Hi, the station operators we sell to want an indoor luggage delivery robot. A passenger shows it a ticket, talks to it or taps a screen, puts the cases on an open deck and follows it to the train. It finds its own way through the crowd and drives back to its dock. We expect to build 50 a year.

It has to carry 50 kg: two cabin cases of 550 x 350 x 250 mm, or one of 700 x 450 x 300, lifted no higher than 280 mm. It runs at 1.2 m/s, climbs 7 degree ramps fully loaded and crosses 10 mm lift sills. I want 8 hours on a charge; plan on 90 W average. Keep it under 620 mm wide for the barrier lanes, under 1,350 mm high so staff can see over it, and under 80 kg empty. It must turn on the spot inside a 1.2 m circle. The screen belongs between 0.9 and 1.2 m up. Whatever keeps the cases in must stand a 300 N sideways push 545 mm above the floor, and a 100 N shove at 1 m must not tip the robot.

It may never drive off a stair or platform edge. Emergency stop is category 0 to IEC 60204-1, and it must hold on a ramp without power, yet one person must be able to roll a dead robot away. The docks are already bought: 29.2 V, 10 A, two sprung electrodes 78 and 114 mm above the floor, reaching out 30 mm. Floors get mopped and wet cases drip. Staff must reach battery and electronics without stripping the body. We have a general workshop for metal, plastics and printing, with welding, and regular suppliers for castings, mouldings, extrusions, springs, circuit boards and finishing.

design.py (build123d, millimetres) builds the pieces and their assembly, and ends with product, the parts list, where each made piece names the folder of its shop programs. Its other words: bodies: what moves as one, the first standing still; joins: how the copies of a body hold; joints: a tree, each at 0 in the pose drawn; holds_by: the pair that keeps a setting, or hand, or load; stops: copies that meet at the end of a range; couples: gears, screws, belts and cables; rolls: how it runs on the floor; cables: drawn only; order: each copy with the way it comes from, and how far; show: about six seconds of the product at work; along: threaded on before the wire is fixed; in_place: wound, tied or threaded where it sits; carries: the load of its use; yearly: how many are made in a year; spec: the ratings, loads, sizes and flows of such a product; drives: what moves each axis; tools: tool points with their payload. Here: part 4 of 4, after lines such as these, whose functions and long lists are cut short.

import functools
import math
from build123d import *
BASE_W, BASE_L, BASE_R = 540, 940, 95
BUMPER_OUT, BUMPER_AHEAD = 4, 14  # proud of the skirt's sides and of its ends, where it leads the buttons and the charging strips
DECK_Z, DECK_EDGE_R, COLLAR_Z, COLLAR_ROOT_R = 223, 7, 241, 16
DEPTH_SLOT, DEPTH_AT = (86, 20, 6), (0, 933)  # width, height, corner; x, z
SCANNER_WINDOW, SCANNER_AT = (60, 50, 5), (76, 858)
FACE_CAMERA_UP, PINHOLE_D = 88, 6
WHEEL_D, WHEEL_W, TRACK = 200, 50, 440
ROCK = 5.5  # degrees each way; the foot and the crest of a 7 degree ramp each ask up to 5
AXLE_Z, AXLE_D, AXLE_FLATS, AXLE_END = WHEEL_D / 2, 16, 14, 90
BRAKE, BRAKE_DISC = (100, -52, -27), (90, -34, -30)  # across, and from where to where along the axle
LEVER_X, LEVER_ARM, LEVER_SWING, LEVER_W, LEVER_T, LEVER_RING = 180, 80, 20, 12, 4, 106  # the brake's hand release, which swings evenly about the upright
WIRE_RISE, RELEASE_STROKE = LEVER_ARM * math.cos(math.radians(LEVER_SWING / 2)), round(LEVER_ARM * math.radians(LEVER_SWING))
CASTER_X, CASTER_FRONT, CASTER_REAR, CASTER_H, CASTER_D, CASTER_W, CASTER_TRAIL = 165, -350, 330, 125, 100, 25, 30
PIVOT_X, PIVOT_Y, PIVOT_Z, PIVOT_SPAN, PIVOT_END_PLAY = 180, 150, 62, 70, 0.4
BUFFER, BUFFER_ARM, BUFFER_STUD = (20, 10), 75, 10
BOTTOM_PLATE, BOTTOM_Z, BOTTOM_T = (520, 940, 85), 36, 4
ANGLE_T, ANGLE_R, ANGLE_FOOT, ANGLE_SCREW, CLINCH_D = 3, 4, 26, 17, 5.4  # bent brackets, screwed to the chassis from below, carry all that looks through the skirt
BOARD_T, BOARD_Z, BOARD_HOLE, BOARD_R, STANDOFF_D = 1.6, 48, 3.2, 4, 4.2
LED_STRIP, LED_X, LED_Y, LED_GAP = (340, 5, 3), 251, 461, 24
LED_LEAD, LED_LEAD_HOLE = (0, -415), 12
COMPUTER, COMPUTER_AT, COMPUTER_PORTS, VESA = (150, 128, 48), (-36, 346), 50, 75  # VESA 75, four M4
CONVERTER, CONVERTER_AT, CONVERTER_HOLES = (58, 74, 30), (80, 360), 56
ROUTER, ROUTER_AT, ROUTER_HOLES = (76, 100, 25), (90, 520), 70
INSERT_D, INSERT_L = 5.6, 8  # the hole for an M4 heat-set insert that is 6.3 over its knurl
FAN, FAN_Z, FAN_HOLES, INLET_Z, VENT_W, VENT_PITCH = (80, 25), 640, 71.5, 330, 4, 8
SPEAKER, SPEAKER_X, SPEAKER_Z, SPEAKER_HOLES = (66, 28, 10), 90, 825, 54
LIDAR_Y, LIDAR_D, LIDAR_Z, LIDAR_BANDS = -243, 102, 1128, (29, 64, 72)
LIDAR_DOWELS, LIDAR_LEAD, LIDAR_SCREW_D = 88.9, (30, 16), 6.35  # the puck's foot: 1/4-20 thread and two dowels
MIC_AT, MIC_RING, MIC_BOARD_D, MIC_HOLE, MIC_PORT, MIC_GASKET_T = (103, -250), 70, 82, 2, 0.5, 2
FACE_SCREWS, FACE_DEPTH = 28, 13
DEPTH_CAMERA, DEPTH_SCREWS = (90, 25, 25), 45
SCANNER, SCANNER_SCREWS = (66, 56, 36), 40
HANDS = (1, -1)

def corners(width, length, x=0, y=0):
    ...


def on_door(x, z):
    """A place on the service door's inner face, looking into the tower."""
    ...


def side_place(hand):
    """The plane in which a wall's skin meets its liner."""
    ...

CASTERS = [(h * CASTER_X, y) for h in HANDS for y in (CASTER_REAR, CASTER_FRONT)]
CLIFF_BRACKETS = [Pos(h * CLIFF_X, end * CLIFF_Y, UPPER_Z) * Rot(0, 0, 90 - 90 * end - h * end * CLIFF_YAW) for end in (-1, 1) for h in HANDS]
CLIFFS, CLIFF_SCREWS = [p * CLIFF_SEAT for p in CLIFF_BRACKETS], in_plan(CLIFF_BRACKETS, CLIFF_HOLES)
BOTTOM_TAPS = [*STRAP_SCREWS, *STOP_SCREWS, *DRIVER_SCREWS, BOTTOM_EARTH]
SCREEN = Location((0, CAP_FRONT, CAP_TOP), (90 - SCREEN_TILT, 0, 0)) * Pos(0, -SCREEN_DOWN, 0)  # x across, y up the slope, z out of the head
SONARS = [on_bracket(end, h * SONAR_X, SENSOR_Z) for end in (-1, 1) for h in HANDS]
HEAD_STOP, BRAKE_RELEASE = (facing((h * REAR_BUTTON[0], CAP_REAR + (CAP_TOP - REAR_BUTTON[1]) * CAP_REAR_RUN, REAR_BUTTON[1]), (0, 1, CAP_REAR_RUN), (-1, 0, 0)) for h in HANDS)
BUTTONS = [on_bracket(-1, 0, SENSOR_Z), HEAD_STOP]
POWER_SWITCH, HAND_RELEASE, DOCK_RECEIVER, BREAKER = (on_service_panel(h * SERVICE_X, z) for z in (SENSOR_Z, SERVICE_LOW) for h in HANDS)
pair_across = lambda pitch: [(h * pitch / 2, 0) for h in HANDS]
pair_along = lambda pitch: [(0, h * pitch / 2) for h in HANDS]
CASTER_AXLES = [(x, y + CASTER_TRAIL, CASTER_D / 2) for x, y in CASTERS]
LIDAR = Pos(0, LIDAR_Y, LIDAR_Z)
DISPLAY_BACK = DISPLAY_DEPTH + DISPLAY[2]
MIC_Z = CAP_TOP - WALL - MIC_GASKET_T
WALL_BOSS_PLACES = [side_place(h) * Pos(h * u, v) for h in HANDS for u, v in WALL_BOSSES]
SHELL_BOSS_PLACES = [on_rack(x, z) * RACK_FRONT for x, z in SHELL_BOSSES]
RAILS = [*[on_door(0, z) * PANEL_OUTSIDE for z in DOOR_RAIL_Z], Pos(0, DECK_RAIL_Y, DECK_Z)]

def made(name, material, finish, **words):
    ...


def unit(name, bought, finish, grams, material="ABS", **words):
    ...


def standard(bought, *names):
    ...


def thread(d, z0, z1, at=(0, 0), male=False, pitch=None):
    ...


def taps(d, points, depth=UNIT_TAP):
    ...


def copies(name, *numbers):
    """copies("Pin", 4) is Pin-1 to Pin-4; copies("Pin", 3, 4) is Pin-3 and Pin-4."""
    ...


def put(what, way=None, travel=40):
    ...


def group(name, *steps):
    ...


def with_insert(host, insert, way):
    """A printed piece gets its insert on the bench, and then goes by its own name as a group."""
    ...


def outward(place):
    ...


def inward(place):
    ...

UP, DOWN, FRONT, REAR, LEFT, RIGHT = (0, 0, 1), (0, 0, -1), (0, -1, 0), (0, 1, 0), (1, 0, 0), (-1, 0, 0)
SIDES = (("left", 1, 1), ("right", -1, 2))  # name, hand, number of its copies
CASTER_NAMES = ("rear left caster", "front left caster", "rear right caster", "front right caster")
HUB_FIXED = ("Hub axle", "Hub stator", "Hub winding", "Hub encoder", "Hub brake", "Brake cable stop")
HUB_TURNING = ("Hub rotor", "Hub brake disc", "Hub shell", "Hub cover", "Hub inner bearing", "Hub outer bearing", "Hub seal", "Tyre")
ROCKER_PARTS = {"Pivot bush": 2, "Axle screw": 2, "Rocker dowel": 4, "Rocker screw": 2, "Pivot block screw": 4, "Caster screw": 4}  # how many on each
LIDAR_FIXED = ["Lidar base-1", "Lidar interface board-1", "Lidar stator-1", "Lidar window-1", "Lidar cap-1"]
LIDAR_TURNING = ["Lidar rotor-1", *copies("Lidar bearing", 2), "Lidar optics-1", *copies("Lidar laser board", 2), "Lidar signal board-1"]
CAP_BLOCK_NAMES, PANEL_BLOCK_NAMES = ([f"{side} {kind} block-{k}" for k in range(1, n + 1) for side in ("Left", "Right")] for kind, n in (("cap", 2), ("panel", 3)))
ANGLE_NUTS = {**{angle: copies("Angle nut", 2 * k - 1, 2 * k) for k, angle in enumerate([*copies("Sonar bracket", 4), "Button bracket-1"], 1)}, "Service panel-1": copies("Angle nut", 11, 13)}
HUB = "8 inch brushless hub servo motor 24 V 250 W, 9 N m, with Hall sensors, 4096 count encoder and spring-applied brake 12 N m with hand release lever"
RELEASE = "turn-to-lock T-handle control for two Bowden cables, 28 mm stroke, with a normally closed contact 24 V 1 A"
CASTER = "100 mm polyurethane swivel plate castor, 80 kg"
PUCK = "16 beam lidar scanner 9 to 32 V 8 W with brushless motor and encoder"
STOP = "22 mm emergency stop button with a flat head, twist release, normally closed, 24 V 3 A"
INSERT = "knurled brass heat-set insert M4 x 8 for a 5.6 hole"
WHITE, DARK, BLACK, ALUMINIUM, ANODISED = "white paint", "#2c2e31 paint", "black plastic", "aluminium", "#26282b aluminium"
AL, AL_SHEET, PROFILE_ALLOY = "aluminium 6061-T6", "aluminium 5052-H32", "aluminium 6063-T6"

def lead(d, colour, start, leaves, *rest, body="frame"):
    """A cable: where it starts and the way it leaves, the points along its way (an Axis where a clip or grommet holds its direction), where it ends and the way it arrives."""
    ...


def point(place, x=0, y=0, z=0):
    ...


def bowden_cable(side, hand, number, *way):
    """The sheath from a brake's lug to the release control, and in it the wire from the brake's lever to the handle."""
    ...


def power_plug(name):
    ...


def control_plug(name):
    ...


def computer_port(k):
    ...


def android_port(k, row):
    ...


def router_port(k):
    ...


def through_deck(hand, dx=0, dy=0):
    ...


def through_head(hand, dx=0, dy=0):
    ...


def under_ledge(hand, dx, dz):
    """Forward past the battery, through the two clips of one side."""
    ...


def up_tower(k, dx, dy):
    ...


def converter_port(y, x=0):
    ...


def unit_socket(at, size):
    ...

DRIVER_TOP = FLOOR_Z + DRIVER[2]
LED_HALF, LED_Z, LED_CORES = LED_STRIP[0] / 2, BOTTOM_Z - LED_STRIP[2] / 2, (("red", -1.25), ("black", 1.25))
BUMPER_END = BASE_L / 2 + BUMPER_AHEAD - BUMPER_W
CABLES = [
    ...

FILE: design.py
    *bowden_cable(*SIDES[1], (-170, 150, 172), (-98, 300, 152)),
    *[lead(7, "black", (h * (TRACK / 2 - AXLE_END), 0, AXLE_Z), (-h, 0, 0), Axis((h * 103, 28, 100), REAR), (h * 104, 110, 108), (h * 72, 156, 112), (h * 45, 168, DRIVER_TOP), DOWN, body=f"{side} rocker") for side, h, _ in SIDES],
    *[lead(3, "black", (h * (TRACK / 2 + BRAKE[1] + 4), 0, AXLE_Z + BRAKE[0] / 2), UP, (h * 150, 18, 174), (h * 108, 95, 156), *way, power_plug(f"{side} brake"), DOWN, body=f"{side} rocker")
      for (side, h, _), way in zip(SIDES, ([(58, 230, 150), (-42, 318, 118)], [(-96, 220, 168), (-76, 300, 112)]))],
    lead(4, "black", power_plug("stop"), UP, (5, 335, 125), (95, 240, 178), *under_ledge(1, 4, 3), (108, -180, 192), (70, -290, 150), (12, -385, 116), point(BUTTONS[0], 5, 0, -36), FRONT),
    lead(4, "black", point(BUTTONS[0], -5, 0, -36), REAR, (-45, -365, 130), through_deck(-1, 0, -10), (-128, -350, 330), up_tower(2, 3, 2), up_tower(1, 4, 3), through_head(-1, -10, 6),
         (-85, -290, 1060), point(BUTTONS[1], 0, 0, -36), outward(BUTTONS[1])),
    lead(3, "black", power_plug("release"), UP, (-44, 300, 172), (96, 225, 168), *under_ledge(1, 6, -2), (116, -180, 184), (112, -268, 170), through_deck(1, 9, -4), (128, -345, 330), (128, -352, 580),
         up_tower(0, 6, 2), (58, -366, 870), through_head(1, 10, 8), (85, -290, 1060), point(BRAKE_RELEASE, 0, 0, -36), outward(BRAKE_RELEASE)),
    lead(5, "grey", power_plug("controller"), UP, (5, 255, 135), (85, 200, 182), *under_ledge(1, -3, 4), (72, -225, 164), control_plug("power"), DOWN),
    lead(4, "grey", (45, 248, DRIVER_TOP), UP, (85, 205, 160), *under_ledge(1, -4, -3), (84, -225, 150), control_plug("can"), DOWN),
    *[lead(3, "black", point(SONARS[k], z=-30), REAR, Axis((h * 135, -414, 120), (-h, 0, 0)), (h * 56, -412, 122), (h * 12 - 16, -372, 100), control_plug(f"sonar {k + 1}"), DOWN) for k, h in ((0, 1), (1, -1))],
    lead(3, "black", point(SONARS[2], z=-30), FRONT, (125, 390, 150), (-60, 225, 188), *under_ledge(-1, 5, -1), (-95, -240, 150), control_plug("sonar 3"), DOWN),
    lead(3, "black", point(SONARS[3], z=-30), FRONT, (-135, 392, 160), (-132, 250, 188), *under_ledge(-1, -5, -3), (-118, -180, 176), (-88, -280, 132), control_plug("sonar 4"), DOWN),
    *[lead(3, "black", point(eye, z=-30), inward(eye), Axis(point(bracket, 0, -42, -36), DOWN), point(bracket, 0, -30, -80), point(sonar, 0, 4, -30), outward(sonar))
      for bracket, eye, sonar in zip(CLIFF_BRACKETS, CLIFFS, SONARS)],
    lead(3, "black", point(DOCK_RECEIVER, z=-30), FRONT, (100, 408, 92), Axis((120, 398, 126), LEFT), point(SONARS[2], 4, 0, -30), REAR),
    *[lead(1.6, colour, Vector(power_plug("glow")) + Vector(out, 0, 0), UP, (out + 8, 270, 98), (out - 90, 205, 172), *under_ledge(-1, out + 1, -5), (out - 104, -180, 174), (out - 68, -300, 120), (out - 20, -395, 85),
           Axis((out, LED_LEAD[1], BOTTOM_Z + 1), DOWN), Axis((out, LED_LEAD[1] - 9, BOTTOM_Z - 7), FRONT), (out, LED_STRIP[1] / 2 - LED_Y, LED_Z), FRONT) for colour, out in LED_CORES],
    *[lead(1.6, colour, (h * LED_HALF, end * (LED_Y + out), LED_Z), (h, 0, 0), Axis((h * (LED_X + out), end * (LED_Y - LED_X + LED_HALF), LED_Z), (0, -end, 0)),
           (h * (LED_X + out), end * (2 * LED_HALF + LED_GAP / 2), LED_Z), (0, -end, 0)) for h, end in ((1, -1), (-1, -1), (1, 1)) for colour, out in LED_CORES],
    *[lead(1.6, colour, (h * (LED_X + out), -LED_GAP / 2, LED_Z), REAR, (h * (LED_X + out), LED_GAP / 2, LED_Z), REAR) for h in HANDS for colour, out in LED_CORES],
    lead(3, "black", control_plug("front bumper"), UP, (22, -368, 78), (50, -420, 54), (54, -BUMPER_END, 43), FRONT),
    lead(3, "black", (180, BUMPER_END, 43), FRONT, Axis((182, 442, 66), UP), (176, 410, 150), (145, 290, 188), *under_ledge(1, 1, -4), (114, -180, 174), (66, -290, 125), control_plug("rear bumper"), DOWN),
    lead(5, "red", power_plug("computer"), UP, (-25, 340, 135), (-92, 235, 182), *under_ledge(-1, -4, 3.5), (-116, -180, 192), (-104, -262, 168), through_deck(-1, 9, 4), (-55, -315, 280), (50, -345, 330), converter_port(-20), FRONT),
    lead(5, "yellow", power_plug("tower"), UP, (-5, 262, 145), (-80, 200, 199), *under_ledge(-1, 2, 4.5), (-108, -180, 200), (-114, -260, 176), through_deck(-1, -8, 6), (-88, -335, 420), android_port(3, -1), FRONT),
    lead(4, "grey", control_plug("host"), UP, (78, -310, 135), through_deck(1), (62, -335, 285), computer_port(0), FRONT),
    lead(4, "black", converter_port(20, 3), REAR, (40, -355, 345), computer_port(1), FRONT),
    lead(3, "black", converter_port(20, -3), REAR, (112, -355, 470), router_port(3), FRONT),
    lead(5, "blue", computer_port(2), REAR, (10, -340, 390), router_port(0), FRONT),
    lead(5, "blue", android_port(0, -1), REAR, (40, -365, 495), router_port(1), FRONT),
    lead(6, "black", router_port(2), REAR, (75, -362, 600), up_tower(0, 0, 4), through_head(1, -8, 8), (10, -285, 1060), point(LIDAR, 0, -LIDAR_LEAD[0], -6), UP),
    lead(4, "black", computer_port(4), REAR, (-118, -358, 335), up_tower(2, -3, -2), up_tower(1, 3, -4), (-22, -378, 905), unit_socket(DEPTH_AT, DEPTH_CAMERA), FRONT),
    lead(4, "black", android_port(0, 1), REAR, (15, -375, 620), up_tower(0, -3, -4), (62, -376, 835), unit_socket(SCANNER_AT, SCANNER), FRONT),
    lead(6, "black", android_port(3, 1), REAR, (-65, -365, 620), up_tower(1, -3, 3), through_head(-1, 4, -8), (-50, -340, 1022), point(SCREEN, -80, 0, -DISPLAY_BACK), outward(SCREEN)),
    lead(3, "black", android_port(2, 1), REAR, (-48, -376, 610), up_tower(1, -4, -4), through_head(-1, 9, 8), (-12, -305, 1075), point(SCREEN, 0, FACE_CAMERA_UP, -FACE_DEPTH - 3), outward(SCREEN)),
    lead(4, "grey", android_port(1, 1), REAR, (0, -368, 630), up_tower(0, 4, -3), through_head(1, 9, -3), (92, -300, 1070), (*MIC_AT, MIC_Z - BOARD_T), UP),
    *[lead(3, "black", android_port(4, 1), REAR, (-85 + 25 * (h + 1), -320, 680), (h * 75, -305, 800), point(on_door(h * SPEAKER_X, SPEAKER_Z), z=SPEAKER[1]), REAR) for h in HANDS],
    lead(3, "black", android_port(4, -1), REAR, (-70, -310, 540), point(on_door(-20, FAN_Z - FAN[0] / 2), z=FAN[1] / 2), UP),
]

product = {
    "name": "Indoor luggage delivery service robot",
    "yearly": 50,
    "pieces": {
        **made("Front skirt", "ABS", WHITE), **made("Rear skirt", "ABS", WHITE), **made("Skirt tongue", "ABS", "white plastic"),
        **made("Luggage rail", PROFILE_ALLOY, ALUMINIUM), **made("Deck shell", "ABS", WHITE), **made("Front shell", "ABS", WHITE), **made("Rear panel", "ABS", "white plastic"),
        **made("Service door", "ABS", "white plastic"), **made("Deck hatch", AL, ALUMINIUM), **made("Hatch ledge", AL, ALUMINIUM), **made("Strap pad", "foam", "black foam"),
        **made("Left wall", "ABS", WHITE), **made("Right wall", "ABS", WHITE), **made("Left liner", AL_SHEET, WHITE), **made("Right liner", AL_SHEET, WHITE),
        **made("Head cap", "ABS", DARK), **made("Fascia", "acrylic", BLACK), **made("Scanner window", "acrylic", "clear"),
        **made("Waist band", AL_SHEET, "#23203a paint"), **made("Deck mat", "rubber EPDM", "dark grey rubber"),
        **made("Bottom plate", "mild steel S235", "black paint", threads=taps(4, BOTTOM_TAPS, BOTTOM_T)),
        **made("Sonar bracket", AL_SHEET, ANODISED), **made("Button bracket", AL_SHEET, ANODISED), **made("Service panel", AL_SHEET, ANODISED), **made("Cliff bracket", AL_SHEET, ANODISED),
        **made("Upper plate", AL, ALUMINIUM), **made("Spacer post", AL, ALUMINIUM), **made("Caster post", AL, ALUMINIUM), **made("Skirt post", AL, ALUMINIUM),
        **made("Rocker", "structural steel S355", "zinc steel"), **made("Pivot block", AL, ALUMINIUM), **made("Pivot pin", "stainless steel 303", "stainless steel"),
        **made("Pivot web", AL, ALUMINIUM), **made("Pivot pillar", AL, ALUMINIUM), **made("Buffer post", AL, ALUMINIUM),
        **made("Wheel carrier", "structural steel S355", "zinc steel"), **made("Axle cap", "structural steel S355", "zinc steel"),
        **made("Battery pad", "rubber EPDM", "black rubber"), **made("Battery strap", "steel DC01", "zinc steel"), **made("Battery stop", "steel DC01", "zinc steel"),
        **made("Charging strip", "brass C360", "nickel"), **made("Contact block", "PA12", BLACK),
        **made("Upright", PROFILE_ALLOY, ALUMINIUM), **made("Cross rail", PROFILE_ALLOY, ALUMINIUM), **made("Side rail", PROFILE_ALLOY, ALUMINIUM),
        **made("Electronics plate", AL_SHEET, ALUMINIUM), **made("Head plate", AL, ALUMINIUM), **made("Lidar bracket", AL_SHEET, ALUMINIUM),
        **made("Lidar collar", AL, ANODISED), **made("Screen bezel", "PA12", BLACK), **made("Screen gasket", "foam", "black foam"),
        **made("Screen bracket", AL_SHEET, ALUMINIUM), **made("Microphone gasket", "foam", "black foam"),
        **made("Camera holder", "PA12", BLACK), **made("Scanner holder", "PA12", BLACK),
        **made("Shell boss", "PA12", "grey plastic"), **made("Left panel block", "PA12", "grey plastic"), **made("Right panel block", "PA12", "grey plastic"),
        **made("Left cap block", "PA12", "grey plastic"), **made("Right cap block", "PA12", "grey plastic"),
        **made("Power board", "FR4", "green plastic"), **made("Controller board", "FR4", "green plastic"), **made("Microphone board", "FR4", "green plastic"),
        **unit("Hub axle", HUB, "steel", 175, "steel C45"), **unit("Hub stator", HUB, "blackened steel", 1200, "electrical steel M400-50A"),
        **unit("Hub winding", HUB, "copper", 480, "copper"), **unit("Hub encoder", HUB, "green plastic", 15, "FR4"),
        **unit("Hub rotor", HUB, "nickel", 580, "mild steel S235"), **unit("Hub shell", HUB, "black paint", 560, "aluminium A380"),
        **unit("Hub cover", HUB, "black paint", 250, "aluminium A380"), **unit("Hub inner bearing", HUB, "steel", 39, "bearing steel 100Cr6"),
        **unit("Hub outer bearing", HUB, "steel", 22, "bearing steel 100Cr6"), **unit("Hub seal", HUB, "black rubber", 3, "rubber NBR"),
        **unit("Tyre", HUB, "black rubber", 580, "rubber NR"),
        **unit("Hub brake", HUB, "zinc steel", 900, "mild steel S235"), **unit("Hub brake disc", HUB, "dark grey plastic", 40, "phenolic laminate"),
        **unit("Brake lever", HUB, "zinc steel", 40, "mild steel S235"), **unit("Brake cable stop", HUB, "zinc steel", 55, "mild steel S235"),
        **unit("Release control", RELEASE, BLACK, 45, "PA6-GF30", threads=[thread(22, 0, -16, male=True, pitch=1)]), **unit("Release handle", RELEASE, "stainless steel", 40, "stainless steel 304"),
        **unit("Caster plate", CASTER, "zinc steel", 160, "steel DC01"), **unit("Caster fork", CASTER, "zinc steel", 240, "steel DC01"),
        **unit("Caster wheel", CASTER, "dark grey plastic", 180, "PA6"),
        **unit("Lidar base", PUCK, "#8d9299 aluminium", 310, AL, threads=[thread(LIDAR_SCREW_D, 0, 10, pitch=1.27)]),
        **unit("Lidar stator", PUCK, "copper", 50, "electrical steel M400-50A"), **unit("Lidar rotor", PUCK, ALUMINIUM, 80, AL),
        **unit("Lidar bearing", PUCK, "steel", 6, "bearing steel 100Cr6"), **unit("Lidar optics", PUCK, BLACK, 170, "PC"),
        **unit("Lidar interface board", PUCK, "green plastic", 32, "FR4"), **unit("Lidar signal board", PUCK, "green plastic", 32, "FR4"),
        **unit("Lidar laser board", PUCK, "green plastic", 12, "FR4"),
        **unit("Lidar window", PUCK, "#101a38 plastic", 35, "PC"), **unit("Lidar cap", PUCK, "#c8cacc aluminium", 85, AL),
        **unit("Lidar screw", "socket cap screw 1/4-20 x 5/8", "steel", 6, "bolt steel 23MnB4", threads=[thread(LIDAR_SCREW_D, 0, -15.9, male=True, pitch=1.27)]),
        **unit("Battery", "LiFePO4 battery pack 25.6 V 30 Ah with protection board, thermistor and RS485 gauge", "blue plastic", 7000),
        **unit("Motor driver", "two-channel hub servo driver 24 V, 15 A a channel, CAN", "black paint", 430, AL),
        **unit("Contactor", "DC contactor 50 A, coil 24 V 3.6 W", BLACK, 130, "PBT-GF30"),
        **unit("Fuse block", "covered two-way blade fuse block 32 V with fuses 10 A and 15 A", BLACK, 60, "PBT-GF30"),
        **unit("Charge diode", "potted ideal diode module 60 V 20 A", "black paint", 45, AL), **unit("Minus bar", "five-way bus bar 100 A on an insulating base", BLACK, 70, "PBT-GF30"),
        **unit("Brake release button", "22 mm momentary push button, two poles, 24 V 3 A", "stainless steel", 40, "stainless steel 304", threads=[thread(22, 0, -16, male=True, pitch=1)]),
        **unit("Breaker", "push-button thermal circuit breaker 30 A 32 V", BLACK, 25, "PBT-GF30", threads=[thread(12, -ANGLE_T, 8, male=True, pitch=1)]),
        **unit("Power switch", "22 mm latching power switch 24 V 10 A", "stainless steel", 40, "stainless steel 304", threads=[thread(22, 0, -16, male=True, pitch=1)]),
        **unit("Stop button", STOP, "#b9b4b0 plastic", 30, "PBT-GF30", threads=[thread(22, 0, -16, male=True, pitch=1)]), **unit("Stop button head", STOP, "#c0392b plastic", 8, "PC"),
        **unit("Switch nut", "panel nut M22 x 1", BLACK, 3, "PA6-GF30", threads=[thread(22, 0, 5, pitch=1)]),
        **unit("Ultrasonic sensor", "M18 ultrasonic range sensor 5 V, RS485", BLACK, 18, "PBT-GF30", threads=[thread(18, 0, -30, male=True, pitch=1)]),
        **unit("Cliff sensor", "M18 laser time-of-flight range sensor 5 V, 4 m, 2 degree beam, 100 Hz, RS485", BLACK, 18, "PBT-GF30", threads=[thread(18, 0, -30, male=True, pitch=1)]),
        **unit("Dock receiver", "M18 three-way infrared dock receiver 5 V, RS485", BLACK, 18, "PBT-GF30", threads=[thread(18, 0, -30, male=True, pitch=1)]),
        **unit("Sensor nut", "panel nut M18 x 1", BLACK, 2, "PA6-GF30", threads=[thread(18, 0, 4, pitch=1)]),
        **unit("Bumper", "rubber safety switch edge 20 x 12 with 8k2 end resistor, cut to 1.4 m", "black rubber", 330, "rubber EPDM"),
        **unit("LED strip", "blue LED strip 12 V 1.2 W in a silicone sleeve, 340 mm", "#2a3cff plastic", 7, "silicone"),
        **unit("Buffer", "rubber buffer 20 x 10 with M6 stud", "black rubber", 9, "rubber NR", threads=[thread(6, 0, -BUFFER_STUD, male=True)]),
        **unit("Pivot bush", "oil-filled sintered bronze flanged bush 16 x 20 x 20", "bronze", 17, "sintered bronze"),
        **unit("Pivot washer", "large washer ISO 7093 M6", "zinc steel", 2.8, "mild steel S235"), **unit("Skirt foot", "aluminium spacer 20 x 5.3 x 6", ALUMINIUM, 4.7, AL),
        **unit("Hatch seal", "self-adhesive closed-cell foam strip 3 x 5, cut to 1.65 m", "black foam", 4, "foam"),
        **unit("Rail cap", "ribbed plug for square tube 20 x 2", BLACK, 2, "LDPE"),
        **unit("Deck grommet", "rubber grommet for a 44 mm hole in 6 mm plate", "black rubber", 7, "rubber EPDM"),
        **unit("Head grommet", "rubber grommet for a 44 mm hole in 4 mm plate", "black rubber", 6, "rubber EPDM"),
        **unit("Floor grommet", "rubber grommet for a 12 mm hole in 4 mm plate", "black rubber", 1, "rubber EPDM"),
        **unit("Cable clip", "self-adhesive nylon cable clip for a 19 mm bundle", BLACK, 2, "PA6"),
        **unit("Contact sleeve", "brass spacer sleeve 6 x 4.3 x 15", "brass", 1.8, "brass C360"), **unit("Charging terminal", "ring terminal M4 for 2.5 mm2", "tin", 1, "copper"),
        **unit("Slot nut", "slot nut M5 with spring ball for 8 mm slots", "zinc steel", 11, "mild steel S235", threads=[thread(5, -0.7, -7.5)]),
        **unit("Linux computer", "fanless Linux navigation computer 19 V 25 W", "#3a3d42 aluminium", 1100, AL, threads=taps(4, corners(VESA, VESA))),
        **unit("Converter", "DC-DC converter 24 V to 19 V, 4 A", ALUMINIUM, 220, AL, threads=taps(4, pair_along(CONVERTER_HOLES))),
        **unit("Router", "four-port router with Wi-Fi and passive PoE, 12 to 24 V 3 W", "dark grey plastic", 180, threads=taps(4, pair_along(ROUTER_HOLES))),
        **unit("Android board", "Android main board 12 V 8 W with audio amplifier", "green plastic", 160, "FR4"),
        **unit("Touch screen", "10.1 inch touch screen module 12 V 5 W, VESA 75", "#666b6e plastic", 620, threads=taps(4, corners(VESA, VESA))),
        **unit("Face camera", "USB face camera module 5 V", BLACK, 6, "FR4"),
        **unit("Depth camera", "USB stereo depth camera 5 V 2 W", "#17181a plastic", 72, AL, threads=taps(3, pair_across(DEPTH_SCREWS))),
        **unit("Ticket scanner", "USB code scanner module 5 V with white illumination", "white plastic", 70, threads=taps(3, pair_across(SCANNER_SCREWS))),
        **unit("Fan", "80 mm fan 12 V 1.5 W", BLACK, 75, "PBT-GF30"),
        **unit("Speaker", "loudspeaker 8 ohm 10 W", BLACK, 130),
        **standard("ISO7380 M6x16", "Post screw", "Caster screw", "Front caster screw", "Pivot screw"), **standard("ISO4762 M6x25", "Pivot block screw"),
        **standard("ISO10642 M6x16", "Upper plate screw"), **standard("ISO10642 M5x12", "Ledge screw", "Hatch screw"),
        **standard("ISO7380 M5x20", "Skirt post screw"), **standard("ISO10642 M4x30", "Contact screw"),
        **standard("ISO7380 M5x12", "Skirt screw", "Liner screw", "Deck rail screw"), **standard("ISO7380 M5x10", "Plate screw"), **standard("ISO7380 M5x14", "Door screw"),
        **standard("ISO7380 M4x8", "Driver screw, thread lock", "Cliff bracket screw", "Unit screw", "Bracket screw", "Screen screw"), **standard("ISO7380 M4x12", "Wall screw"),
        **standard("DIN137 M4", "Spring washer"), **standard("ISO7380 M4x6", "Earth screw", "Battery screw"), **unit("Earth lug", "ring terminal M4 for 4 mm2", "tin", 1, "copper"),
        **standard("ISO7380 M4x10", "Deck screw", "Collar screw", "Cap screw", "Shell screw", "Panel screw", "Block screw", "Angle screw"), **standard("CLINCH M4", "Angle nut"),
        **standard("ISO7380 M4x35", "Fan screw"), **standard("ISO7380 M4x20", "Speaker screw"), **standard("ISO10511 M4", "Grille nut", "Contact nut"),
        **standard("ISO7089 M4", "Contact washer", "Deck washer", "Panel washer"), **standard("ISO7089 M5", "Door washer"),
        **standard("ISO7380 M3x6", "Board screw", "Android screw"), **standard("ISO4762 M3x8", "Holder screw"), **standard("TAPPING 2.9x9.5", "Face camera screw"),
        **standard("ISO4762 M6x20", "Axle screw"), **standard("ISO4762 M8x40", "Rail bolt"), **standard("ISO4762 M8x25", "Upright screw"),
        **standard("ISO4035 M12x1", "Breaker nut"), **standard("ISO2338 4x10", "Lidar dowel"), **standard("ISO2338 6x20", "Rocker dowel"), **standard("ISO4762 M6x45", "Rocker screw"),
        **standard("STANDOFF M3x12", "Board standoff"), **standard("STANDOFF M3x8", "Android standoff"),

        **{f"{kind} insert": {"bought": INSERT, "finish": "brass", "material": "brass C360", "grams": 1, "threads": [thread(4, 0, -INSERT_L)]} for kind in ("Bezel", "Cap", "Boss", "Panel", "Block")},
    },
    "bodies": {
        "frame": ["Bottom plate-1"],  # the fan's rotor and the strokes of buttons and bumper edges have no joints
        **{f"{side} rocker": [*[f"{n}-{k}" for n in ("Rocker", "Wheel carrier", "Pivot block", "Axle cap", *HUB_FIXED)], f"Caster plate-{2 * k - 1}",
                              *[c for n, each in ROCKER_PARTS.items() for c in copies(n, each * (k - 1) + 1, each * k)]] for side, _, k in SIDES},
        **{f"{side} wheel": [f"{n}-{k}" for n in HUB_TURNING] for side, _, k in SIDES},  # each ball bearing is one ring that turns with the wheel
        **{f"{name} fork": [f"Caster fork-{k}"] for k, name in enumerate(CASTER_NAMES, 1)},  # the swivel's ball race is drawn as plain faces
        **{f"{name} wheel": [f"Caster wheel-{k}"] for k, name in enumerate(CASTER_NAMES, 1)},
        "lidar rotor": LIDAR_TURNING,  # its bearings likewise
        **{f"{side} brake lever": [f"Brake lever-{k}"] for side, _, k in SIDES},
        "release handle": ["Release handle-1"],  # its quarter turn to lock has no joint
    },
    "joins": [
        # Standoffs and angle nuts are self-clinching: the sheet flows into their groove, and no interference holds them
        *[[c, angle, "press"] for angle, nuts in ANGLE_NUTS.items() for c in nuts],
        *[[c, "Bottom plate-1", "press"] for c in copies("Board standoff", 8)],
        *[[c, "Electronics plate-1", "press"] for c in copies("Android standoff", 4)],
        *[[f"Pivot bush-{k}", f"Pivot block-{(k + 1) // 2}", "press"] for k in range(1, 5)],
        *[[f"Rocker dowel-{k}", f"Rocker-{(k + 3) // 4}", "press"] for k in range(1, 9)],  # m6 in H7
        *[[f"Rail cap-{k}", f"Luggage rail-{(k + 1) // 2}", "press"] for k in range(1, 7)],
        *[[c, "Rear skirt-1", "glue"] for c in copies("Skirt tongue", 2)], ["Hatch seal-1", "Deck hatch-1", "glue"],
        *[[c, "Lidar collar-1", "press"] for c in copies("Lidar dowel", 2)],  # m6 in H7 is a transition fit, and the bracket below keeps them in
        *[[c, "Bottom plate-1", "glue"] for c in copies("Bumper", 2) + copies("LED strip", 6) + copies("Skirt foot", 8) + ["Battery pad-1"]],
        *[[f"Strap pad-{k}", f"Battery strap-{k}", "glue"] for k in (1, 2)],
        *[[f"Cable clip-{k}", host, "glue"] for k, host in enumerate(["Hatch ledge-1"] * 2 + ["Hatch ledge-2"] * 2 + ["Cross rail-2"] * 2 + ["Cross rail-1"], 1)],
        ["Deck mat-1", "Upper plate-1", "rests"], ["Deck mat-1", "Deck hatch-1", "rests"],  # it lies in the deck's recess, and is lifted to open the hatch
        # Bosses and blocks are first screwed to their laser-cut plate, which places them; the shell is then set on them with a gap-filling methacrylate adhesive
        *[[c, "Head cap-1", "glue"] for c in ["Screen bezel-1", "Microphone gasket-1", *CAP_BLOCK_NAMES]],
        ["Microphone board-1", "Microphone gasket-1", "glue"], ["Screen gasket-1", "Screen bezel-1", "glue"],
        *[[c, "Front shell-1", "glue"] for c in ["Fascia-1", *copies("Shell boss", 4), *PANEL_BLOCK_NAMES]],
        *[[c, "Fascia-1", "glue"] for c in ("Camera holder-1", "Scanner holder-1", "Scanner window-1")],
        *[[c, "Left wall-1", "glue"] for c in copies("Shell boss", 5, 9)], *[[c, "Right wall-1", "glue"] for c in copies("Shell boss", 10, 14)],
        # The knurled inserts are set hot, and the plastic flows round them
        *[[c, "Screen bezel-1", "press"] for c in copies("Bezel insert", 4)], *[[c, "Contact block-1", "press"] for c in copies("Block insert", 2)],
        *[[f"{kind} insert-{k}", host, "press"] for kind, hosts in (("Cap", CAP_BLOCK_NAMES), ("Panel", PANEL_BLOCK_NAMES), ("Boss", copies("Shell boss", 14))) for k, host in enumerate(hosts, 1)],
    ],
    "joints": [
        *[{"name": f"{side} rocker", "type": "hinge", "on": "frame", "moves": f"{side} rocker", "at": [h * PIVOT_X, PIVOT_Y, PIVOT_Z], "axis": LEFT, "range": [-ROCK, ROCK]} for side, h, _ in SIDES],  # 0 is a level floor
        *[{"name": f"{side} wheel", "type": "hinge", "on": f"{side} rocker", "moves": f"{side} wheel", "at": [h * TRACK / 2, 0, AXLE_Z], "axis": LEFT} for side, h, _ in SIDES],
        *[{"name": f"{name} swivel", "type": "hinge", "on": on, "moves": f"{name} fork", "at": [*at, CASTER_H - 9], "axis": UP}
          for name, at, on in zip(CASTER_NAMES, CASTERS, ("left rocker", "frame", "right rocker", "frame"))],
        *[{"name": f"{name} wheel", "type": "hinge", "on": f"{name} fork", "moves": f"{name} wheel", "at": at, "axis": LEFT} for name, at in zip(CASTER_NAMES, CASTER_AXLES)],
        {"name": "lidar", "type": "hinge", "on": "frame", "moves": "lidar rotor", "at": [0, LIDAR_Y, LIDAR_Z + 20], "axis": UP},
        {"name": "hand release", "type": "slide", "on": "frame", "moves": "release handle", "at": point(HAND_RELEASE), "axis": REAR, "range": [0, RELEASE_STROKE],
         "holds_by": ["Release control-1", "Release handle-1"]},
        *[{"name": f"{side} brake lever", "type": "hinge", "on": f"{side} rocker", "moves": f"{side} brake lever", "at": [h * LEVER_X, 0, AXLE_Z], "axis": RIGHT, "range": [0, LEVER_SWING]}
          for side, h, _ in SIDES],
    ],
    "couples": [{"follows": f"{side} brake lever", "drive": "hand release", "ratio": LEVER_SWING / RELEASE_STROKE, "cable": True} for side, _, _ in SIDES],
    "stops": [{"joint": f"{side} rocker", "at": at, "between": [f"Rocker-{k}", f"Buffer-{n}"]} for side, _, k in SIDES for at, n in ((ROCK, 2 * k - 1), (-ROCK, 2 * k))],
    "drives": [  # the motors do the service braking; the spring-applied brakes park the robot and make the emergency stop
        *[{"joint": f"{side} wheel", "by": [f"Hub stator-{k}", f"Hub rotor-{k}"], "rated": 9, "peak": 15, "speed": 690, "brake": True} for side, _, k in SIDES],
        {"joint": "lidar", "by": ["Lidar stator-1", "Lidar rotor-1"], "rated": 0.01, "peak": 0.02, "speed": 3600, "brake": False},
    ],
    "rolls": {"along": FRONT, "wheels": [[f"{side} wheel", f"Tyre-{k}"] for side, _, k in SIDES] + [[f"{name} wheel", f"Caster wheel-{k}"] for k, name in enumerate(CASTER_NAMES, 1)]},
    "tools": [{"on": "Deck mat-1", "at": [0, 60, DECK_Z], "payload_kg": 50}],
    "carries": [{"on": ["Deck mat-1"], "newtons": 500}],
    "cables": CABLES,
    "order": [  # each lead is plugged in and clipped as its unit goes in, and the pack is plugged last; the order has no step for cables
        put("Bottom plate-1"),
        put(copies("Board standoff", 8), DOWN), put("Floor grommet-1", UP), put(copies("Skirt foot", 8), UP),
        put(copies("Spacer post", 8) + copies("Buffer post", 4), UP), put(copies("Post screw", 12), DOWN), put(copies("Buffer", 4), UP),
        *[step for side, h, k in SIDES for step in (
            group(f"{side} block", put(f"Pivot block-{k}"), put(f"Pivot bush-{2 * k - 1}", LEFT), put(f"Pivot bush-{2 * k}", RIGHT)),
            group(f"{side} rocker", put(f"Rocker-{k}"), put(copies("Rocker dowel", 4 * k - 3, 4 * k), DOWN),
                  put(f"Wheel carrier-{k}", DOWN), put(copies("Rocker screw", 2 * k - 1, 2 * k), DOWN, 50),
                  put(f"@{side} block", DOWN), put(copies("Pivot block screw", 4 * k - 3, 4 * k), UP, 50),
                  put(f"Pivot pin-{k}", (h, 0, 0), 100), put(f"Pivot web-{k}", (-h, 0, 0)), put(f"Pivot pillar-{k}", (h, 0, 0)),
                  put(f"Pivot washer-{2 * k - 1}", LEFT), put(f"Pivot screw-{2 * k - 1}", LEFT), put(f"Pivot washer-{2 * k}", RIGHT), put(f"Pivot screw-{2 * k}", RIGHT)),
            put(f"@{side} rocker", UP, 180))],
        put(copies("Post screw", 13, 20), DOWN),
        *[put([f"Caster plate-{k}", f"Caster fork-{k}", f"Caster wheel-{k}"], DOWN, 130) for k in (1, 3)],
        put(copies("Caster screw", 8), DOWN, 130),  # the screws of casters, posts, rockers, axles, brackets, driver and tower frame get medium thread lock
        *[put([f"{n}-{k}" for n in (*HUB_FIXED, *HUB_TURNING, "Brake lever")], DOWN, 220) for k in (1, 2)], put(copies("Axle cap", 2), DOWN, 80), put(copies("Axle screw", 4), DOWN, 90),
        put("Earth lug-2", UP), put("Earth screw-2", UP), put("Battery pad-1", UP), put(copies("Battery stop", 2), UP), put(copies("Battery screw", 5, 8), UP),
        put(["Motor driver-1", "Contactor-1", "Fuse block-1", "Charge diode-1", "Minus bar-1", "Power board-1", "Controller board-1"], UP, 180),
        put(copies("Driver screw, thread lock", 12) + copies("Board screw", 8), UP),
        *[group(angle, put(angle), put(nuts, UP, 10)) for angle, nuts in ANGLE_NUTS.items()],
        group("contacts", put("Contact block-1"), put(copies("Block insert", 2), FRONT), put(copies("Charging strip", 2), REAR), put(copies("Contact sleeve", 4), FRONT)),
        group("service panel", put("@Service panel-1"), put("@contacts", REAR), put(copies("Block screw", 2), FRONT), put(copies("Contact screw", 4), REAR),
              put(copies("Contact washer", 4), FRONT), put(copies("Charging terminal", 2), FRONT), put(copies("Spring washer", 4), FRONT), put(copies("Contact nut", 4), FRONT),
              put(["Dock receiver-1", "Power switch-1"], REAR, 50), put(["Release control-1", "Release handle-1"], REAR, 70),
              put(["Sensor nut-5", "Switch nut-3", "Switch nut-5", "Breaker-1"], FRONT, 60), put("Breaker nut-1", REAR)),
        put("@service panel", UP, 180), *[put(f"@{angle}", UP) for angle in (*copies("Sonar bracket", 4), "Button bracket-1")], put(copies("Angle screw", 13), DOWN),
        put(copies("Ultrasonic sensor", 2), FRONT), put(["Stop button-1", "Stop button head-1"], FRONT, 50), put([*copies("Sensor nut", 2), "Switch nut-1"], REAR),
        put(copies("Ultrasonic sensor", 3, 4), REAR), put(copies("Sensor nut", 3, 4), FRONT),
        put("Bumper-1", REAR, 490), put("Bumper-2", FRONT, 490), put(copies("LED strip", 6), DOWN),
        group("tower frame", put(copies("Cross rail", 2)),
              put("Upright-1", LEFT), put("Upright-2", RIGHT), put(copies("Rail bolt", 2), LEFT, 50), put(copies("Rail bolt", 3, 4), RIGHT, 50),
              *[put(copies("Slot nut", k, k + 1), UP, 720) for k in (1, 3, 5)],
              put(copies("Side rail", 4), REAR), put(copies("Rail bolt", 9, 12), FRONT, 50),
              put(copies("Upright", 3, 4), REAR), *[put(copies("Slot nut", k, k + 1), UP, 720) for k in (7, 9, 11, 13)], put(copies("Rail bolt", 13, 16), REAR, 50),
              put(copies("Cross rail", 3, 4), REAR), put(copies("Rail bolt", 5, 6), LEFT, 50), put(copies("Rail bolt", 7, 8), RIGHT, 50),
              put("Upper plate-1", DOWN), put(copies("Upright screw", 4), DOWN), put(copies("Deck grommet", 2), UP), put("Earth lug-1", DOWN), put("Earth screw-1", DOWN),
              put(copies("Hatch ledge", 2), DOWN), put(copies("Ledge screw", 8), UP), put(copies("Cable clip", 4), DOWN), put(copies("Cable clip", 5, 7), REAR),
              put(copies("Caster post", 8), DOWN), put(copies("Upper plate screw", 11, 18), UP),
              put(copies("Cliff bracket", 4), DOWN), put(copies("Cliff bracket screw", 8), DOWN, 60),
              *[step for k, (p, h) in enumerate(zip(CLIFFS, (1, -1, -1, 1)), 1) for step in (
                  put(f"Cliff sensor-{k}", outward(p)), {"put": [f"Sensor nut-{k + 5}"], "path": [tuple(-30 * Plane(p).z_dir), tuple(40 * h * Plane(p).x_dir), (0, 0, -100)]})]),
        put("@tower frame", UP, 100), put(copies("Upper plate screw", 10), UP),
        *[put([f"Caster plate-{k}", f"Caster fork-{k}", f"Caster wheel-{k}"], DOWN, 130) for k in (2, 4)], put(copies("Front caster screw", 8), DOWN, 130),
        put("Deck shell-1", UP, 820), put(copies("Deck washer", 2), UP), put(copies("Deck screw", 2), UP),
        *[group(f"rail {k}", put(f"Luggage rail-{k}"), put(f"Rail cap-{2 * k - 1}", tuple(Plane(p).x_dir)), put(f"Rail cap-{2 * k}", tuple(-Plane(p).x_dir))) for k, p in enumerate(RAILS, 1)],
        put("@rail 3", UP), put(copies("Deck rail screw", 2), UP),
        *[with_insert(f"Shell boss-{k}", f"Boss insert-{k}", inward(p)) for k, p in enumerate(SHELL_BOSS_PLACES + WALL_BOSS_PLACES, 1)],
        *[with_insert(name, f"Cap insert-{k}", DOWN) for k, name in enumerate(CAP_BLOCK_NAMES, 1)],
        *[with_insert(name, f"Panel insert-{k}", REAR) for k, name in enumerate(PANEL_BLOCK_NAMES, 1)],
        group("electronics", put("Electronics plate-1"), put(copies("Android standoff", 4), FRONT),
              *[put(f"@{boss}", FRONT) for boss in copies("Shell boss", 4)], put(copies("Shell screw", 4), REAR),
              put(["Linux computer-1", "Converter-1", "Router-1", "Android board-1"], REAR), put(copies("Unit screw", 8), FRONT), put(copies("Android screw", 4), REAR)),
        put("@electronics", FRONT, 80), put(copies("Plate screw", 6), FRONT),
        put("Head plate-1", UP), put(copies("Upright screw", 5, 8), UP), put(copies("Head grommet", 2), UP),
        group("lidar mast", put("Lidar collar-1"), put(copies("Lidar dowel", 2), UP), put(LIDAR_FIXED + LIDAR_TURNING, UP), put("Lidar screw-1", DOWN),
              put("Lidar bracket-1", DOWN), put(copies("Collar screw", 4), DOWN)),
        put("@lidar mast", UP), put(copies("Bracket screw", 4), UP),
        group("screen", put("Screen bezel-1"), put([*copies("Bezel insert", 4), "Screen gasket-1", "Face camera-1"], inward(SCREEN)),
              put("Touch screen-1", inward(SCREEN)), put("Screen bracket-1", inward(SCREEN)), put(copies("Screen screw", 8) + copies("Face camera screw", 2), inward(SCREEN))),
        *[put(f"@{name}", UP) for name in CAP_BLOCK_NAMES], put(copies("Cap screw", 4), DOWN),
        group("head", put("Head cap-1"), put("@screen", DOWN, 170), put("Microphone gasket-1", DOWN, 170), put("Microphone board-1", DOWN, 170),
              put(["Stop button-2", "Stop button head-2"], outward(HEAD_STOP), 50), put("Brake release button-1", outward(HEAD_STOP), 50),
              put(["Switch nut-2", "Switch nut-4"], inward(HEAD_STOP))),
        put("@head", UP, 230),
        group("depth camera", put("Camera holder-1"), put("Depth camera-1", FRONT), put(copies("Holder screw", 2), REAR)),
        group("scanner", put("Scanner holder-1"), put("Ticket scanner-1", FRONT, 50), put(copies("Holder screw", 3, 4), REAR)),
        group("fascia", put("Fascia-1"), put("Scanner window-1", REAR), put("@depth camera", REAR), put("@scanner", REAR)),
        group("front", put("Front shell-1"), put("@fascia", REAR, 320)), put("@front", FRONT, 330),
        group("rear panel", put("Rear panel-1"), *[put(f"@{name}", FRONT) for name in PANEL_BLOCK_NAMES], put(copies("Panel washer", 6), REAR), put(copies("Panel screw", 6), REAR)),
        put("@rear panel", REAR, 120),
        *[step for side, h, k in SIDES for step in (
            group(f"{side} side", put(f"{side.title()} liner-1"), *[put(f"@{boss}", outward(side_place(h))) for boss in copies("Shell boss", 5 * k, 5 * k + 4)],
                  put(copies("Wall screw", 5 * k - 4, 5 * k), inward(side_place(h))), put(f"{side.title()} wall-1", outward(side_place(h)))),
            put(f"@{side} side", UP, 30))],
        put(copies("Liner screw", 10), UP, 20),
        group("door", put("Service door-1"), put(["Fan-1", *copies("Speaker", 2)], FRONT), put(copies("Fan screw", 4) + copies("Speaker screw", 8), REAR), put(copies("Grille nut", 12), FRONT)),
        put("@door", REAR, 120), put(copies("Door washer", 4), REAR), put(copies("Door screw", 4), REAR),
        put("@rail 1", REAR), put("@rail 2", REAR), put(copies("Door screw", 5, 8), REAR),
        put("Battery-1", UP, 200),
        *[step for k in (1, 2) for step in (group(f"strap {k}", put(f"Battery strap-{k}"), put(f"Strap pad-{k}", DOWN, 160)), put(f"@strap {k}", UP, 200))],
        put(copies("Battery screw", 4), UP),
        group("hatch", put("Deck hatch-1"), {"put": ["Hatch seal-1"], "in_place": "wound"}), put("@hatch", UP), put(copies("Hatch screw", 8), UP), put("Deck mat-1", UP),
        group("front skirt", put("Front skirt-1"), put(copies("Skirt post", 4), DOWN, 120), put("Waist band-2", UP), put(copies("Skirt screw", 4), UP)),
        group("rear skirt", put("Rear skirt-1"), put("Skirt tongue-1", RIGHT), put("Skirt tongue-2", LEFT),
              put(copies("Skirt post", 5, 8), DOWN, 120), put("Waist band-1", UP), put(copies("Skirt screw", 5, 8), UP)),
        put("@rear skirt", REAR, 510), put("@front skirt", FRONT, 490), put(copies("Skirt post screw", 8), DOWN),
    ],
    "show": [
        {"light": True, "seconds": 0.5},
        {"move": {"roll": 900, "lidar": 1080}, "seconds": 2},
        {"move": {**{f"{name} swivel": 180 for name in CASTER_NAMES}, "lidar": 1800}, "seconds": 1.5},
        {"move": {"roll": 0, "lidar": 2880}, "seconds": 2},
    ],
    "spec": {"grams": 79000, "size": [None, BASE_W + 2 * BUMPER_OUT, LIDAR_Z + LIDAR_BANDS[2]], "volts": 25.6, "watts": 90, "run_hours": 8,
             "loads": [{"on": "Left liner-1", "newtons": 300, "way": LEFT, "at": [216, 30, 545]}]},
}
